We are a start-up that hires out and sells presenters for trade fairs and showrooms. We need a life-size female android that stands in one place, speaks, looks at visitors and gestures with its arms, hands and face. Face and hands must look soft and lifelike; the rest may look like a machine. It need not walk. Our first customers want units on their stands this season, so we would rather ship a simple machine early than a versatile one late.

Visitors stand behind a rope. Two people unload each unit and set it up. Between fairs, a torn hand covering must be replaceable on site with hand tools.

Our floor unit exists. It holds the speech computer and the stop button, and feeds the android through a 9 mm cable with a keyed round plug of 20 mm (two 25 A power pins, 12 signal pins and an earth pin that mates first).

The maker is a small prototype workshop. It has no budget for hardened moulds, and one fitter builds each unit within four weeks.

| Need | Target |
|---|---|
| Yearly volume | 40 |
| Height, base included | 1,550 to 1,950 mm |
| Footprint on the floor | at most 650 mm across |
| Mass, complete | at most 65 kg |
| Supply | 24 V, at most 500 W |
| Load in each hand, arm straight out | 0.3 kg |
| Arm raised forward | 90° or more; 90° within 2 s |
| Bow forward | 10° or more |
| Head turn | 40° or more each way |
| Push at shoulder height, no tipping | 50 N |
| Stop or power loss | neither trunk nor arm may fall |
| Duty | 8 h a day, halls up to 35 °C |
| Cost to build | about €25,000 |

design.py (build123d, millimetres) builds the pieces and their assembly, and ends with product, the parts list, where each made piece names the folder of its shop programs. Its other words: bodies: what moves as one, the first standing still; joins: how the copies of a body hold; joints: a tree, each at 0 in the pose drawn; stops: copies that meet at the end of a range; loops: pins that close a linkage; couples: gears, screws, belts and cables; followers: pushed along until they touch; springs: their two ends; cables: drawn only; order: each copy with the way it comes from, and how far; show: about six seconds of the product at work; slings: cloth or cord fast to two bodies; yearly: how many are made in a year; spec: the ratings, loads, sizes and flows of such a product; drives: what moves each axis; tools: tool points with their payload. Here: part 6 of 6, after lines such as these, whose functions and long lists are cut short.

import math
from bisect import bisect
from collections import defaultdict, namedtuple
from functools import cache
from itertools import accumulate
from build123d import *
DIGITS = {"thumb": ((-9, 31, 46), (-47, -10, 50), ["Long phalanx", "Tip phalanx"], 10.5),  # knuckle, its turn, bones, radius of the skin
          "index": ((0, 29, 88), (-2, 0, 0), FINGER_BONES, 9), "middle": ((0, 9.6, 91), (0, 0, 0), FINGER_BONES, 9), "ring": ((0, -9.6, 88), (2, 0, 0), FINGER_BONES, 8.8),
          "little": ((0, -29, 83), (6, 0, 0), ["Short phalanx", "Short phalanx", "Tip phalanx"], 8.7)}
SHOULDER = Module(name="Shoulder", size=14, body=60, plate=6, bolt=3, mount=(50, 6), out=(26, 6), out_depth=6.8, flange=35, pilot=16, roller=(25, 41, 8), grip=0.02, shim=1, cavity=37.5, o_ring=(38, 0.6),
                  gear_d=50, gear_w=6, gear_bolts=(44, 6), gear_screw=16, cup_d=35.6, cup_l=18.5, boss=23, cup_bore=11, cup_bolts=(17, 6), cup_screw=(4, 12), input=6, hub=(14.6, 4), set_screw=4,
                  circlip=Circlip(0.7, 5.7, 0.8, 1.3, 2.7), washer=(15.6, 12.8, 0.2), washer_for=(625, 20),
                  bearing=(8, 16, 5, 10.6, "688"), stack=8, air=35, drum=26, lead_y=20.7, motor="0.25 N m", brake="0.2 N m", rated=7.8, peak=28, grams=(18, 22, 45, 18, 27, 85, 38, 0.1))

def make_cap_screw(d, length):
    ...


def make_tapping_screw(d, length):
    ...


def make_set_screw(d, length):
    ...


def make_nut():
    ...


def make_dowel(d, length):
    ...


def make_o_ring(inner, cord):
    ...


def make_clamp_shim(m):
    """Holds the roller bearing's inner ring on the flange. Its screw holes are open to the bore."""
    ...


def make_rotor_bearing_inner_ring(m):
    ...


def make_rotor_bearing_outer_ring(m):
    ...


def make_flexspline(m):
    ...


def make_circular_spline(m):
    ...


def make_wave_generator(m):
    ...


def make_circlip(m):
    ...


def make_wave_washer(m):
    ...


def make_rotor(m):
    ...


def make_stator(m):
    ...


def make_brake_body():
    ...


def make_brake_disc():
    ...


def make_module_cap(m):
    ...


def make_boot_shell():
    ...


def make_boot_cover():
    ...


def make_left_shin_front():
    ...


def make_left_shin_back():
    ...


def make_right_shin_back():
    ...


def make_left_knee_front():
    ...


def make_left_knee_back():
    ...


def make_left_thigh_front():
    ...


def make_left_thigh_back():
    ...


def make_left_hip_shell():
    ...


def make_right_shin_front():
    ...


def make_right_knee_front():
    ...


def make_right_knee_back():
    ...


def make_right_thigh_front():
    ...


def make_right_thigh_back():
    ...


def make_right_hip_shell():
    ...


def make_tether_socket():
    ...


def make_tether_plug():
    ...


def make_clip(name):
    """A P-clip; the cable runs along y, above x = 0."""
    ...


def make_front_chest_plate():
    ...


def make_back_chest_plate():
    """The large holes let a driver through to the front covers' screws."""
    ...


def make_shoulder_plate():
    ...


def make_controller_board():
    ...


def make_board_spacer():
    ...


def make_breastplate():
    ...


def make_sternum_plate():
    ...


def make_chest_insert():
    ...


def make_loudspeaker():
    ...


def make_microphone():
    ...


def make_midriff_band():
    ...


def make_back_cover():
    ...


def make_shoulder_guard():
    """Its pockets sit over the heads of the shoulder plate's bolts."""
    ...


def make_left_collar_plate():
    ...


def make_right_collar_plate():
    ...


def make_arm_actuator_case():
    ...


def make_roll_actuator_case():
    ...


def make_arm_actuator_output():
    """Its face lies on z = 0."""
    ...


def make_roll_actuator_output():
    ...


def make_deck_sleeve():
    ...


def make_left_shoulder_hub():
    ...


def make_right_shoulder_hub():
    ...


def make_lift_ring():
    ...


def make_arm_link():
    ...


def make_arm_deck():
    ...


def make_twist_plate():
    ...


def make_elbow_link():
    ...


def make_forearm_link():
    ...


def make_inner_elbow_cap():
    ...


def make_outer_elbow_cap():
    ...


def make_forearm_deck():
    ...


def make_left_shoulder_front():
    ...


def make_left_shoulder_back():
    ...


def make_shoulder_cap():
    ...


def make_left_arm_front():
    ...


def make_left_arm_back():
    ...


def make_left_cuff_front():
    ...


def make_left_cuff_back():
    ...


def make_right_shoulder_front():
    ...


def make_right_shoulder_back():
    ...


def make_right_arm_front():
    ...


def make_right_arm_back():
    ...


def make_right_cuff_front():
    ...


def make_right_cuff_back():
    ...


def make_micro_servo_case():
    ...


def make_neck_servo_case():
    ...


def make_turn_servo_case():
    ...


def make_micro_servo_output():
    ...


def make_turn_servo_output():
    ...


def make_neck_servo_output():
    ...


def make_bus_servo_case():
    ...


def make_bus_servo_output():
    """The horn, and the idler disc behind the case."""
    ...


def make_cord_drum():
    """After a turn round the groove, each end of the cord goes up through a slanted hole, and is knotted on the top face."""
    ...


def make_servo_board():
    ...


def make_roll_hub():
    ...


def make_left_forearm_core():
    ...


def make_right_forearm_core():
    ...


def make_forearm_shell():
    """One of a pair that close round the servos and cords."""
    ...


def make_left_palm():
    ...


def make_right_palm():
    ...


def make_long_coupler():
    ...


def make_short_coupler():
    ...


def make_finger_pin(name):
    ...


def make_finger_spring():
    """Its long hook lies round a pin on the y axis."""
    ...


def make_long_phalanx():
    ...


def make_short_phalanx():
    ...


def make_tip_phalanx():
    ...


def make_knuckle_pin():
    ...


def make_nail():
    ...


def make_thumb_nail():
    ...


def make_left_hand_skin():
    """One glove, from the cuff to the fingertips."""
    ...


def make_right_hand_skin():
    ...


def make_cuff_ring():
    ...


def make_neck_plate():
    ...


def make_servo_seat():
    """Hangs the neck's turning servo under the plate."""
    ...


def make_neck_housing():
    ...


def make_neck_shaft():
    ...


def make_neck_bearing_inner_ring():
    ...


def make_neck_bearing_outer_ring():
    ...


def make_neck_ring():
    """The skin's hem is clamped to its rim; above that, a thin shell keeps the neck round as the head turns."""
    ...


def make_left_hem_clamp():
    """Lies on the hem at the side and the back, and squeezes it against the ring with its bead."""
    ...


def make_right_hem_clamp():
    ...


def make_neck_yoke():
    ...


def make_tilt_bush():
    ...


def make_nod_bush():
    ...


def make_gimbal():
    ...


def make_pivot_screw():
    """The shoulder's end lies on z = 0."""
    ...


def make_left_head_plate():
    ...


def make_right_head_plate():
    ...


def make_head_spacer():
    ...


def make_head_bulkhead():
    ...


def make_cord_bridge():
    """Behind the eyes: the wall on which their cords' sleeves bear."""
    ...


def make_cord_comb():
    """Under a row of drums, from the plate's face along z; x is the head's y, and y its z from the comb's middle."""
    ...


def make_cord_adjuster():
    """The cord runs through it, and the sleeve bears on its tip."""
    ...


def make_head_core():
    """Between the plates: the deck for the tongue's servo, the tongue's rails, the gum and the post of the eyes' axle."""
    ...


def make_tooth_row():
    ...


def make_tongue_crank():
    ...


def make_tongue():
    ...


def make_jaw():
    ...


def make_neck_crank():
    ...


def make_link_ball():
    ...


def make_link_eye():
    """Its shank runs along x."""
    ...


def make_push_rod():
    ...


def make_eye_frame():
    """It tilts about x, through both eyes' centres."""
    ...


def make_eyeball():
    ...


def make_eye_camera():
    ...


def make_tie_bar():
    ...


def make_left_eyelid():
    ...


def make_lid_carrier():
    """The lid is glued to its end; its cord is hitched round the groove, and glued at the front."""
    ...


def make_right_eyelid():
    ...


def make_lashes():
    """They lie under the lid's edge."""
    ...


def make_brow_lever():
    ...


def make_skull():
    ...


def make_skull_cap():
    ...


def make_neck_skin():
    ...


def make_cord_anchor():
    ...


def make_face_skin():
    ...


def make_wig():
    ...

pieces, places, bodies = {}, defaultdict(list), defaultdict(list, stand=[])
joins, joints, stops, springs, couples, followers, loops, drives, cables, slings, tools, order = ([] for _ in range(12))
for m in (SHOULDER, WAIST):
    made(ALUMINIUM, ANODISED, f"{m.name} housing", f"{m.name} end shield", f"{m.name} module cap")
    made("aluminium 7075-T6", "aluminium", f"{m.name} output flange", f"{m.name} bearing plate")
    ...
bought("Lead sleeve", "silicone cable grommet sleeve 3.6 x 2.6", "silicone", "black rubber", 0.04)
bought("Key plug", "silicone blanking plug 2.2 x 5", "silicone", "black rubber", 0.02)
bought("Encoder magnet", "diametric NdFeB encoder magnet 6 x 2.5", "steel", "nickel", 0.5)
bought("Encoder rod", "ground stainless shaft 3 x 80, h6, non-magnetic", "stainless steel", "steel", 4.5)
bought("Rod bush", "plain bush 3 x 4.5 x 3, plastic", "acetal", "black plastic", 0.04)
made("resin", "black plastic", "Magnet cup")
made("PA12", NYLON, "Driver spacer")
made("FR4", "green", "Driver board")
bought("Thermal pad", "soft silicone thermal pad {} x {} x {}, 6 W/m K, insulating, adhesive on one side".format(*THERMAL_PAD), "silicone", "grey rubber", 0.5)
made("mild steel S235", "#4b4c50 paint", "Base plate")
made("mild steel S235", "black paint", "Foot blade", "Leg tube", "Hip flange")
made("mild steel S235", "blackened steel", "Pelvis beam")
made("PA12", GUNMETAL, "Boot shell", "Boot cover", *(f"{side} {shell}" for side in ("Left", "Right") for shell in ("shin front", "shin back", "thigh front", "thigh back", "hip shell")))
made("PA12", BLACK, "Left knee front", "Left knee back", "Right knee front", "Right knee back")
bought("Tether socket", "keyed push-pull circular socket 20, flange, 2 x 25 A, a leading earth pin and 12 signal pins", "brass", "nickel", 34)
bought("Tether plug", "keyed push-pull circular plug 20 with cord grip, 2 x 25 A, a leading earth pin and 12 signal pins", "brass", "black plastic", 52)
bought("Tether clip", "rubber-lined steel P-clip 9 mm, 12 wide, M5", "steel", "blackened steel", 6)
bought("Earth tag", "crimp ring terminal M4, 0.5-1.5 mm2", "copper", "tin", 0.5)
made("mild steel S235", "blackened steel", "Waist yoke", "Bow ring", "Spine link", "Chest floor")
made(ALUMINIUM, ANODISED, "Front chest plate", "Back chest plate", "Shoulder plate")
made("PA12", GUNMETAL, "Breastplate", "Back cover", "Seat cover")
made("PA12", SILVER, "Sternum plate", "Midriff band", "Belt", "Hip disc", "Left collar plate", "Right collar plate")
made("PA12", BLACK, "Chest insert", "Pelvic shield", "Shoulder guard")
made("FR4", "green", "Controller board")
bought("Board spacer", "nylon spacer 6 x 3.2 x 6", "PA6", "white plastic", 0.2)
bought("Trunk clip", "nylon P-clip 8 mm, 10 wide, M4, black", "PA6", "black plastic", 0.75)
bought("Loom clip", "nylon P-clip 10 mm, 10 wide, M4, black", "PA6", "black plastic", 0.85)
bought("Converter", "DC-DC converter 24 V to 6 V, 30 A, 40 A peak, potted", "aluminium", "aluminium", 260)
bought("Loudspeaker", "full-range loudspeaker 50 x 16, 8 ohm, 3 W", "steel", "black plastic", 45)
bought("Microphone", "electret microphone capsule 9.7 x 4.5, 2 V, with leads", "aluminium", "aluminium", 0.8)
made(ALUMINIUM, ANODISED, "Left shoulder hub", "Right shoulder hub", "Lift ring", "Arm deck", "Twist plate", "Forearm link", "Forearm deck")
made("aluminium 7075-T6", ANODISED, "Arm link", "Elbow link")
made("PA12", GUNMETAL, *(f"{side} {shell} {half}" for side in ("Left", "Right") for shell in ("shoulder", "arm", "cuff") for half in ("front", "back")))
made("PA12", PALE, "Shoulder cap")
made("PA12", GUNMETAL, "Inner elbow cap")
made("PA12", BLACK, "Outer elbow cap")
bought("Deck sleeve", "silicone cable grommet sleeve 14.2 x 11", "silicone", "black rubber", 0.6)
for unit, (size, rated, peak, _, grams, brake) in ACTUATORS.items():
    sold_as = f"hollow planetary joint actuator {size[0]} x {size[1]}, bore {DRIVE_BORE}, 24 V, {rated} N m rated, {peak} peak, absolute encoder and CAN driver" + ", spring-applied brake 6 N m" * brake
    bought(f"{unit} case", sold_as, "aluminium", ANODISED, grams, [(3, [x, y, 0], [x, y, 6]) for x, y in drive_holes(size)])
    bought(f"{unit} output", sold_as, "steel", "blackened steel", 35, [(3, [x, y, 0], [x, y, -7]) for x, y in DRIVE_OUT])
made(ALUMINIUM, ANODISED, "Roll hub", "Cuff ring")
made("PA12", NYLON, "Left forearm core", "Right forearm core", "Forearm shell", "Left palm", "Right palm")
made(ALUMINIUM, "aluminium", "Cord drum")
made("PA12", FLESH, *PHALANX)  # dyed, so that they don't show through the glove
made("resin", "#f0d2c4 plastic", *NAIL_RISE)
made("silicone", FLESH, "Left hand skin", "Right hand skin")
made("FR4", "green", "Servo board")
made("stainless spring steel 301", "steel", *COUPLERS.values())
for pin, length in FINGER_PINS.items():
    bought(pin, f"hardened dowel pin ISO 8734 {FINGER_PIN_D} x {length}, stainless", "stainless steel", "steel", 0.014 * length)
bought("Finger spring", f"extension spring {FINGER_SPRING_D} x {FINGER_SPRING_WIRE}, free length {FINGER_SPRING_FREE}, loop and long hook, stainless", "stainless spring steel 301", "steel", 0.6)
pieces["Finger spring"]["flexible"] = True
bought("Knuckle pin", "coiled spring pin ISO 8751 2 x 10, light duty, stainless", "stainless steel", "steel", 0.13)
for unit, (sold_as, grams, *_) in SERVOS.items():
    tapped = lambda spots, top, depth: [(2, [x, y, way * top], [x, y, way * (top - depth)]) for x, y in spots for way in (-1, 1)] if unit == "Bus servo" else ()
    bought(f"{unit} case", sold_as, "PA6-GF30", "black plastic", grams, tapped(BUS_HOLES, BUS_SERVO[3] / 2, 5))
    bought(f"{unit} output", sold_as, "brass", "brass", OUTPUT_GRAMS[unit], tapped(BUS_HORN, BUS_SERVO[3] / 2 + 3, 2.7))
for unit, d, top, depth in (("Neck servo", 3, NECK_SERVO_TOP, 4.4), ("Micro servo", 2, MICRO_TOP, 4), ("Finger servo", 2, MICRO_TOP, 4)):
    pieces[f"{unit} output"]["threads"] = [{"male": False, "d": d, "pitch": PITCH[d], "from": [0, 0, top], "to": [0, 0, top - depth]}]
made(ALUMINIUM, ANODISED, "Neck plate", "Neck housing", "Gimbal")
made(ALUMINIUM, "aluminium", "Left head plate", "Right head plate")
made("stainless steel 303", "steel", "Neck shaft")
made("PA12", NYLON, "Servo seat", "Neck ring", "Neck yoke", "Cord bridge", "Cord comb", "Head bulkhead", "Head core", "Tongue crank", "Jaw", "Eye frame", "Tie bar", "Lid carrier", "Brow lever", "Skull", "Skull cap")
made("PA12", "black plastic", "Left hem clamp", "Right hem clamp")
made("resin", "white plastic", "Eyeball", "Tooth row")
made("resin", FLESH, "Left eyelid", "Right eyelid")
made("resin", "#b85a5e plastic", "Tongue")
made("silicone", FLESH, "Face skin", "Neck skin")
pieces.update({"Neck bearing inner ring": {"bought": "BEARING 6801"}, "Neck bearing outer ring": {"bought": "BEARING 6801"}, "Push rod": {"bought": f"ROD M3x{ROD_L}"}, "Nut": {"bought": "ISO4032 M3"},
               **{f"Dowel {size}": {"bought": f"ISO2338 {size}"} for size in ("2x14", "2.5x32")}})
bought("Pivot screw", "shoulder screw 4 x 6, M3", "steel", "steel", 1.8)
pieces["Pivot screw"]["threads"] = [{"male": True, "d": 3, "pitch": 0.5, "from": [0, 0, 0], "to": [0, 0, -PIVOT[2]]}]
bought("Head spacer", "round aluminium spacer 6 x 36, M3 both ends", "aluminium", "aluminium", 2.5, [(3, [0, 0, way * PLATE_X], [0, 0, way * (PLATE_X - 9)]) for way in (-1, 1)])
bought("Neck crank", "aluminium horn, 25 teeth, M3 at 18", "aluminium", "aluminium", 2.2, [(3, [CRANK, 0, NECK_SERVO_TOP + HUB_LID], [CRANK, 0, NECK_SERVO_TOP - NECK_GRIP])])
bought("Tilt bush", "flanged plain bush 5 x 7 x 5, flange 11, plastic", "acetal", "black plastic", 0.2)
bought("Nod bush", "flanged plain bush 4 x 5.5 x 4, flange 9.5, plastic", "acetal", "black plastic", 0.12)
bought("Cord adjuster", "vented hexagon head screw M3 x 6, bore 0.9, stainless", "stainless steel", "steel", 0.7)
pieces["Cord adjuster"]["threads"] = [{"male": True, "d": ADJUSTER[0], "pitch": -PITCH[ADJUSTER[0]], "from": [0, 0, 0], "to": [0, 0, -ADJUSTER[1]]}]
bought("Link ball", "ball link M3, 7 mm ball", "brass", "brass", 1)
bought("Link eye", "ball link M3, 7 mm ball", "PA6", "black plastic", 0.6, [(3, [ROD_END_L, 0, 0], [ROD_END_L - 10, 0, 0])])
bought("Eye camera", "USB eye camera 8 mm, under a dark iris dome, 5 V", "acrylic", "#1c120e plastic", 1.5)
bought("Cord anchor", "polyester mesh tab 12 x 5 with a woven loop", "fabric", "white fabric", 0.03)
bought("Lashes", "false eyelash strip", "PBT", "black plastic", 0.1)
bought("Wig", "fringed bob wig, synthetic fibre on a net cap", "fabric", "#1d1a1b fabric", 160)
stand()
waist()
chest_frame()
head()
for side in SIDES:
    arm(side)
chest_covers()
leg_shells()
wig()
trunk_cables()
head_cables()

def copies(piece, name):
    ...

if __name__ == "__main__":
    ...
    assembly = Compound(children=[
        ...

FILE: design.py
        *copies(make_rotor_bearing_inner_ring(SHOULDER), "Shoulder rotor bearing inner ring"),  # Shoulder rotor bearing inner ring
        *copies(make_rotor_bearing_outer_ring(SHOULDER), "Shoulder rotor bearing outer ring"),  # Shoulder rotor bearing outer ring
        *copies(make_flexspline(SHOULDER), "Shoulder flexspline"),  # Shoulder flexspline
        *copies(make_wave_generator(SHOULDER), "Shoulder wave generator"),  # Shoulder wave generator
        *copies(make_stator(SHOULDER), "Shoulder stator"),  # Shoulder stator
        *copies(make_rotor(SHOULDER), "Shoulder rotor"),  # Shoulder rotor
        *copies(make_brake_disc(), "Shoulder brake disc"),  # Shoulder brake disc
        *copies(make_brake_body(), "Shoulder brake body"),  # Shoulder brake body
        *copies(make_o_ring(38, 0.6), "O-ring 38x0.6"),  # O-ring 38x0.6
        *copies(make_set_screw(3, 4), "Set screw M3x4"),  # Set screw M3x4
        *copies(make_cap_screw(4, 6), "Cap screw M4x6"),  # Cap screw M4x6
        *copies(make_circlip(SHOULDER), "Shoulder circlip"),  # Shoulder circlip
        *copies(make_wave_washer(SHOULDER), "Shoulder wave washer"),  # Shoulder wave washer
        *copies(make_clamp_shim(SHOULDER), "Shoulder clamp shim"),  # Shoulder clamp shim
        *copies(make_circular_spline(SHOULDER), "Shoulder circular spline"),  # Shoulder circular spline
        *copies(make_cap_screw(3, 16), "Cap screw M3x16"),  # Cap screw M3x16
        *copies(make_module_cap(SHOULDER), "Shoulder module cap"),  # Shoulder module cap
        *copies(make_shoulder_plate(), "Shoulder plate"),  # Shoulder plate
        *copies(make_neck_housing(), "Neck housing"),  # Neck housing
        *copies(make_neck_shaft(), "Neck shaft"),  # Neck shaft
        *copies(make_neck_bearing_inner_ring(), "Neck bearing inner ring"),  # Neck bearing inner ring
        *copies(make_neck_bearing_outer_ring(), "Neck bearing outer ring"),  # Neck bearing outer ring
        *copies(make_neck_plate(), "Neck plate"),  # Neck plate
        *copies(make_turn_servo_case(), "Turn servo case"),  # Turn servo case
        *copies(make_turn_servo_output(), "Turn servo output"),  # Turn servo output
        *copies(make_neck_servo_case(), "Neck servo case"),  # Neck servo case
        *copies(make_neck_servo_output(), "Neck servo output"),  # Neck servo output
        *copies(make_neck_ring(), "Neck ring"),  # Neck ring
        *copies(make_cap_screw(3, 30), "Cap screw M3x30"),  # Cap screw M3x30
        *copies(make_servo_seat(), "Servo seat"),  # Servo seat
        *copies(make_front_chest_plate(), "Front chest plate"),  # Front chest plate
        *copies(make_back_chest_plate(), "Back chest plate"),  # Back chest plate
        *copies(make_clip("Loom clip"), "Loom clip"),  # Loom clip
        *copies(make_shoulder_guard(), "Shoulder guard"),  # Shoulder guard
        *copies(make_head_core(), "Head core"),  # Head core
        *copies(make_micro_servo_case(), "Micro servo case"),  # Micro servo case
        *copies(make_micro_servo_output(), "Micro servo output"),  # Micro servo output
        *copies(make_tongue_crank(), "Tongue crank"),  # Tongue crank
        *copies(make_tooth_row(), "Tooth row"),  # Tooth row
        *copies(make_jaw(), "Jaw"),  # Jaw
        *copies(make_dowel(2, 10), "Dowel 2x10"),  # Dowel 2x10
        *copies(make_bus_servo_case(), "Bus servo case"),  # Bus servo case
        *copies(make_bus_servo_output(), "Bus servo output"),  # Bus servo output
        *copies(make_tapping_screw(2.2, 9.5), "Tapping screw 2.2x9.5"),  # Tapping screw 2.2x9.5
        *copies(make_tongue(), "Tongue"),  # Tongue
        *copies(make_dowel(2.5, 32), "Dowel 2.5x32"),  # Dowel 2.5x32
        *copies(make_eye_frame(), "Eye frame"),  # Eye frame
        *copies(make_tie_bar(), "Tie bar"),  # Tie bar
        *copies(make_eyeball(), "Eyeball"),  # Eyeball
        *copies(make_eye_camera(), "Eye camera"),  # Eye camera
        *copies(make_dowel(2, 14), "Dowel 2x14"),  # Dowel 2x14
        *copies(make_lid_carrier(), "Lid carrier"),  # Lid carrier
        *copies(make_left_eyelid(), "Left eyelid"),  # Left eyelid
        *copies(make_lashes(), "Lashes"),  # Lashes
        *copies(make_tapping_screw(2.2, 6.5), "Tapping screw 2.2x6.5"),  # Tapping screw 2.2x6.5
        *copies(make_right_eyelid(), "Right eyelid"),  # Right eyelid
        *copies(make_right_head_plate(), "Right head plate"),  # Right head plate
        *copies(make_cap_screw(2, 6), "Cap screw M2x6"),  # Cap screw M2x6
        *copies(make_head_bulkhead(), "Head bulkhead"),  # Head bulkhead
        *copies(make_cord_bridge(), "Cord bridge"),  # Cord bridge
        *copies(make_head_spacer(), "Head spacer"),  # Head spacer
        *copies(make_left_head_plate(), "Left head plate"),  # Left head plate
        *copies(make_cord_comb(), "Cord comb"),  # Cord comb
        *copies(make_tapping_screw(2.2, 13), "Tapping screw 2.2x13"),  # Tapping screw 2.2x13
        *copies(make_servo_board(), "Servo board"),  # Servo board
        *copies(make_brow_lever(), "Brow lever"),  # Brow lever
        *copies(make_cap_screw(2, 5), "Cap screw M2x5"),  # Cap screw M2x5
        *copies(make_cord_adjuster(), "Cord adjuster"),  # Cord adjuster
        *copies(make_cord_drum(), "Cord drum"),  # Cord drum
        *copies(make_neck_crank(), "Neck crank"),  # Neck crank
        *copies(make_cap_screw(3, 6), "Cap screw M3x6"),  # Cap screw M3x6
        *copies(make_cap_screw(3, 5), "Cap screw M3x5"),  # Cap screw M3x5
        *copies(make_link_ball(), "Link ball"),  # Link ball
        *copies(make_link_eye(), "Link eye"),  # Link eye
        *copies(make_push_rod(), "Push rod"),  # Push rod
        *copies(make_nut(), "Nut"),  # Nut
        *copies(make_tapping_screw(2.9, 16), "Tapping screw 2.9x16"),  # Tapping screw 2.9x16
        *copies(make_pivot_screw(), "Pivot screw"),  # Pivot screw
        *copies(make_neck_yoke(), "Neck yoke"),  # Neck yoke
        *copies(make_gimbal(), "Gimbal"),  # Gimbal
        *copies(make_dowel(4, 26), "Dowel 4x26"),  # Dowel 4x26
        *copies(make_dowel(5, 30), "Dowel 5x30"),  # Dowel 5x30
        *copies(make_nod_bush(), "Nod bush"),  # Nod bush
        *copies(make_tilt_bush(), "Tilt bush"),  # Tilt bush
        *copies(make_skull(), "Skull"),  # Skull
        *copies(make_skull_cap(), "Skull cap"),  # Skull cap
        *copies(make_face_skin(), "Face skin"),  # Face skin
        *copies(make_neck_skin(), "Neck skin"),  # Neck skin
        *copies(make_cord_anchor(), "Cord anchor"),  # Cord anchor
        *copies(make_left_hem_clamp(), "Left hem clamp"),  # Left hem clamp
        *copies(make_right_hem_clamp(), "Right hem clamp"),  # Right hem clamp
        *copies(make_arm_actuator_case(), "Arm actuator case"),  # Arm actuator case
        *copies(make_arm_actuator_output(), "Arm actuator output"),  # Arm actuator output
        *copies(make_roll_actuator_case(), "Roll actuator case"),  # Roll actuator case
        *copies(make_roll_actuator_output(), "Roll actuator output"),  # Roll actuator output
        *copies(make_arm_deck(), "Arm deck"),  # Arm deck
        *copies(make_dowel(4, 14), "Dowel 4x14"),  # Dowel 4x14
        *copies(make_deck_sleeve(), "Deck sleeve"),  # Deck sleeve
        *copies(make_forearm_deck(), "Forearm deck"),  # Forearm deck
        *copies(make_dowel(3, 12), "Dowel 3x12"),  # Dowel 3x12
        *copies(make_lift_ring(), "Lift ring"),  # Lift ring
        *copies(make_arm_link(), "Arm link"),  # Arm link
        *copies(make_twist_plate(), "Twist plate"),  # Twist plate
        *copies(make_elbow_link(), "Elbow link"),  # Elbow link
        *copies(make_forearm_link(), "Forearm link"),  # Forearm link
        *copies(make_inner_elbow_cap(), "Inner elbow cap"),  # Inner elbow cap
        *copies(make_outer_elbow_cap(), "Outer elbow cap"),  # Outer elbow cap
        *copies(make_left_shoulder_hub(), "Left shoulder hub"),  # Left shoulder hub
        *copies(make_left_forearm_core(), "Left forearm core"),  # Left forearm core
        *copies(make_left_hand_skin(), "Left hand skin"),  # Left hand skin
        *copies(make_left_palm(), "Left palm"),  # Left palm
        *copies(make_micro_servo_case(), "Finger servo case"),  # Finger servo case
        *copies(make_micro_servo_output(), "Finger servo output"),  # Finger servo output

        *copies(make_short_phalanx(), "Short phalanx"),  # Short phalanx
        *copies(make_long_coupler(), "Long coupler"),  # Long coupler
        *copies(make_short_coupler(), "Short coupler"),  # Short coupler
        *copies(make_finger_pin("Short finger pin"), "Short finger pin"),  # Short finger pin
        *copies(make_finger_pin("Long finger pin"), "Long finger pin"),  # Long finger pin
        *copies(make_finger_spring(), "Finger spring"),  # Finger spring
        *copies(make_knuckle_pin(), "Knuckle pin"),  # Knuckle pin
        *copies(make_tip_phalanx(), "Tip phalanx"),  # Tip phalanx
        *copies(make_nail(), "Nail"),  # Nail
        *copies(make_long_phalanx(), "Long phalanx"),  # Long phalanx
        *copies(make_thumb_nail(), "Thumb nail"),  # Thumb nail
        *copies(make_cuff_ring(), "Cuff ring"),  # Cuff ring
        *copies(make_forearm_shell(), "Forearm shell"),  # Forearm shell
        *copies(make_roll_hub(), "Roll hub"),  # Roll hub
        *copies(make_left_cuff_front(), "Left cuff front"),  # Left cuff front
        *copies(make_left_cuff_back(), "Left cuff back"),  # Left cuff back
        *copies(make_tapping_screw(2.2, 16), "Tapping screw 2.2x16"),  # Tapping screw 2.2x16
        *copies(make_left_arm_front(), "Left arm front"),  # Left arm front
        *copies(make_left_arm_back(), "Left arm back"),  # Left arm back
        *copies(make_left_shoulder_front(), "Left shoulder front"),  # Left shoulder front
        *copies(make_left_shoulder_back(), "Left shoulder back"),  # Left shoulder back
        *copies(make_shoulder_cap(), "Shoulder cap"),  # Shoulder cap
        *copies(make_dowel(3, 24), "Dowel 3x24"),  # Dowel 3x24
        *copies(make_right_shoulder_hub(), "Right shoulder hub"),  # Right shoulder hub
        *copies(make_right_forearm_core(), "Right forearm core"),  # Right forearm core
        *copies(make_right_hand_skin(), "Right hand skin"),  # Right hand skin
        *copies(make_right_palm(), "Right palm"),  # Right palm
        *copies(make_right_cuff_front(), "Right cuff front"),  # Right cuff front
        *copies(make_right_cuff_back(), "Right cuff back"),  # Right cuff back
        *copies(make_right_arm_front(), "Right arm front"),  # Right arm front
        *copies(make_right_arm_back(), "Right arm back"),  # Right arm back
        *copies(make_right_shoulder_front(), "Right shoulder front"),  # Right shoulder front
        *copies(make_right_shoulder_back(), "Right shoulder back"),  # Right shoulder back
        *copies(make_chest_insert(), "Chest insert"),  # Chest insert
        *copies(make_loudspeaker(), "Loudspeaker"),  # Loudspeaker
        *copies(make_microphone(), "Microphone"),  # Microphone
        *copies(make_midriff_band(), "Midriff band"),  # Midriff band
        *copies(make_tapping_screw(2.9, 13), "Tapping screw 2.9x13"),  # Tapping screw 2.9x13
        *copies(make_sternum_plate(), "Sternum plate"),  # Sternum plate
        *copies(make_breastplate(), "Breastplate"),  # Breastplate
        *copies(make_board_spacer(), "Board spacer"),  # Board spacer
        *copies(make_controller_board(), "Controller board"),  # Controller board
        *copies(make_clip("Trunk clip"), "Trunk clip"),  # Trunk clip
        *copies(make_clip("Tether clip"), "Tether clip"),  # Tether clip
        *copies(make_cap_screw(5, 10), "Cap screw M5x10"),  # Cap screw M5x10
        *copies(make_back_cover(), "Back cover"),  # Back cover
        *copies(make_left_collar_plate(), "Left collar plate"),  # Left collar plate
        *copies(make_right_collar_plate(), "Right collar plate"),  # Right collar plate
        *copies(make_left_knee_front(), "Left knee front"),  # Left knee front
        *copies(make_left_knee_back(), "Left knee back"),  # Left knee back
        *copies(make_left_shin_front(), "Left shin front"),  # Left shin front
        *copies(make_left_shin_back(), "Left shin back"),  # Left shin back
        *copies(make_left_thigh_front(), "Left thigh front"),  # Left thigh front
        *copies(make_left_thigh_back(), "Left thigh back"),  # Left thigh back
        *copies(make_boot_shell(), "Boot shell"),  # Boot shell
        *copies(make_boot_cover(), "Boot cover"),  # Boot cover
        *copies(make_tapping_screw(2.9, 32), "Tapping screw 2.9x32"),  # Tapping screw 2.9x32
        *copies(make_right_knee_front(), "Right knee front"),  # Right knee front
        *copies(make_right_knee_back(), "Right knee back"),  # Right knee back
        *copies(make_right_shin_front(), "Right shin front"),  # Right shin front
        *copies(make_right_shin_back(), "Right shin back"),  # Right shin back
        *copies(make_right_thigh_front(), "Right thigh front"),  # Right thigh front
        *copies(make_right_thigh_back(), "Right thigh back"),  # Right thigh back
        *copies(make_tether_socket(), "Tether socket"),  # Tether socket
        *copies(make_tether_plug(), "Tether plug"),  # Tether plug
        *copies(make_left_hip_shell(), "Left hip shell"),  # Left hip shell
        *copies(make_right_hip_shell(), "Right hip shell"),  # Right hip shell
        *copies(make_wig(), "Wig"),  # Wig
    ])

product = {
    "name": "Standing female exhibition android",
    "yearly": 40,
    "pieces": pieces,
    "bodies": bodies,
    "joins": joins,
    "joints": joints,
    "stops": stops,
    "springs": springs,
    "couples": couples,
    "followers": followers,
    "loops": loops,
    "slings": slings,
    "drives": drives,
    "tools": tools,
    # Rails: 24 V, 20 A from the floor unit by the tether; its latching stop button opens a contactor in that rail, and the brakes of waist, shoulders, twists and elbows fall in.
    #   The floor unit charges the rail through a resistor before the contactor closes. Every board on it has 50 V capacitors and a 24 V suppressor.
    #   On the controller board, behind a 20 A blade fuse: 24 V for each arm and the waist (6.3 A each) and for the converter (10 A);
    #   on 1 A, 5 V, 2 A for the amplifier (1.2 A on peaks), 5 V, 0.6 A for cameras and microphone (0.3 A), and 3.3 V, 0.3 A.
    #   6 V, 30 A from the converter on the chest floor: each hand (6 A at stall) and each half of the head (5.7 A) on 6.3 A, nod and tilt (3.5 A) on 4 A each, the neck's turn (4.1 A) on 5 A. These fuses sit in holders.
    #   The tether's earth core has the socket's leading pin, and is bonded to the frame at a stud of its own. Looms branch at splices behind their plugs.
    #   The cores of the arm, waist and head looms have 0.5 mm2, and those of the hand looms 1 mm2, which loses 0.2 V at stall.
    #   Looms that pass a sleeve or a hollow actuator are threaded with their contacts crimped on, which then snap into their plugs.
    # Waist turn and bow, shoulder swing and lift: motor, Hall sensors, brake and encoder on each module's driver board; 24 V and CAN by the waist and arm looms.
    #   The Hall sensors commutate the motor. The encoder reads the joint itself, absolutely and to 0.02 degrees, so that no joint needs homing.
    # Arm twist, elbow and forearm roll: the driver and encoder inside each actuator, and the brake inside twist and elbow; the arm loom, from plug to plug.
    #   Elbows, armpits and waist have open gaps, so their drivers stop at a rise in current, and visitors are kept out of reach.
    # Wrist and fingers: the servo board in each forearm; 6 V and CAN by the hand loom, through the hollow actuators.
    # Jaw, tongue and face: the two servo boards in the head, each by a loom of its own. Each socket of a servo board has a resettable fuse of 1.1 A.
    # Neck turn, nod and tilt: the controller board, each by a lead of 0.5 mm2 to a 10 A socket.
    # Loudspeakers: the controller's amplifier. Microphone: its preamplifier. Sound goes to and fro on balanced pairs in the tether, and the eye cameras by USB. There is no fan.
    "cables": cables,
    "order": order,
    "show": [
        {"move": {"waist turn": 40, "neck turn": -30, "left twist": -40, "left elbow": -30, "right swing": 45, "right lift": 14, "right elbow": 18, "right roll": -70, "jaw": 8, "eye pan": -15}, "seconds": 1.5},
        {"move": {"right twist": 35, "right wrist bend": -20, **{f"right {digit} 1": 10 for digit in DIGITS}, "neck tilt": 5, "jaw": 0, "left brow": 8, "right brow": 8, "eye pan": 10, "eye tilt": 6,
                  "left cheek drum": 40, "right cheek drum": 40, "left lip corner drum": 45, "right lip corner drum": 45}, "seconds": 1},
        {"move": {"waist turn": 22, "waist bow": 12, "neck turn": -16, "neck nod": 8, "neck tilt": 0, "left swing": 30, "left lift": 16, "left roll": 40, "right swing": 10,
                  "right twist": 0, "right wrist bend": 0, **{f"right {digit} 1": 0 for digit in DIGITS}, "left lid": 30, "right lid": 30, "jaw": 6}, "seconds": 1.8},
        {"move": {joint["name"]: 0 for joint in joints if joint["name"] in {drive["joint"] for drive in drives}}, "seconds": 1.7}],
    "spec": {"grams": 58000, "volts": 24, "watts": 500},
}
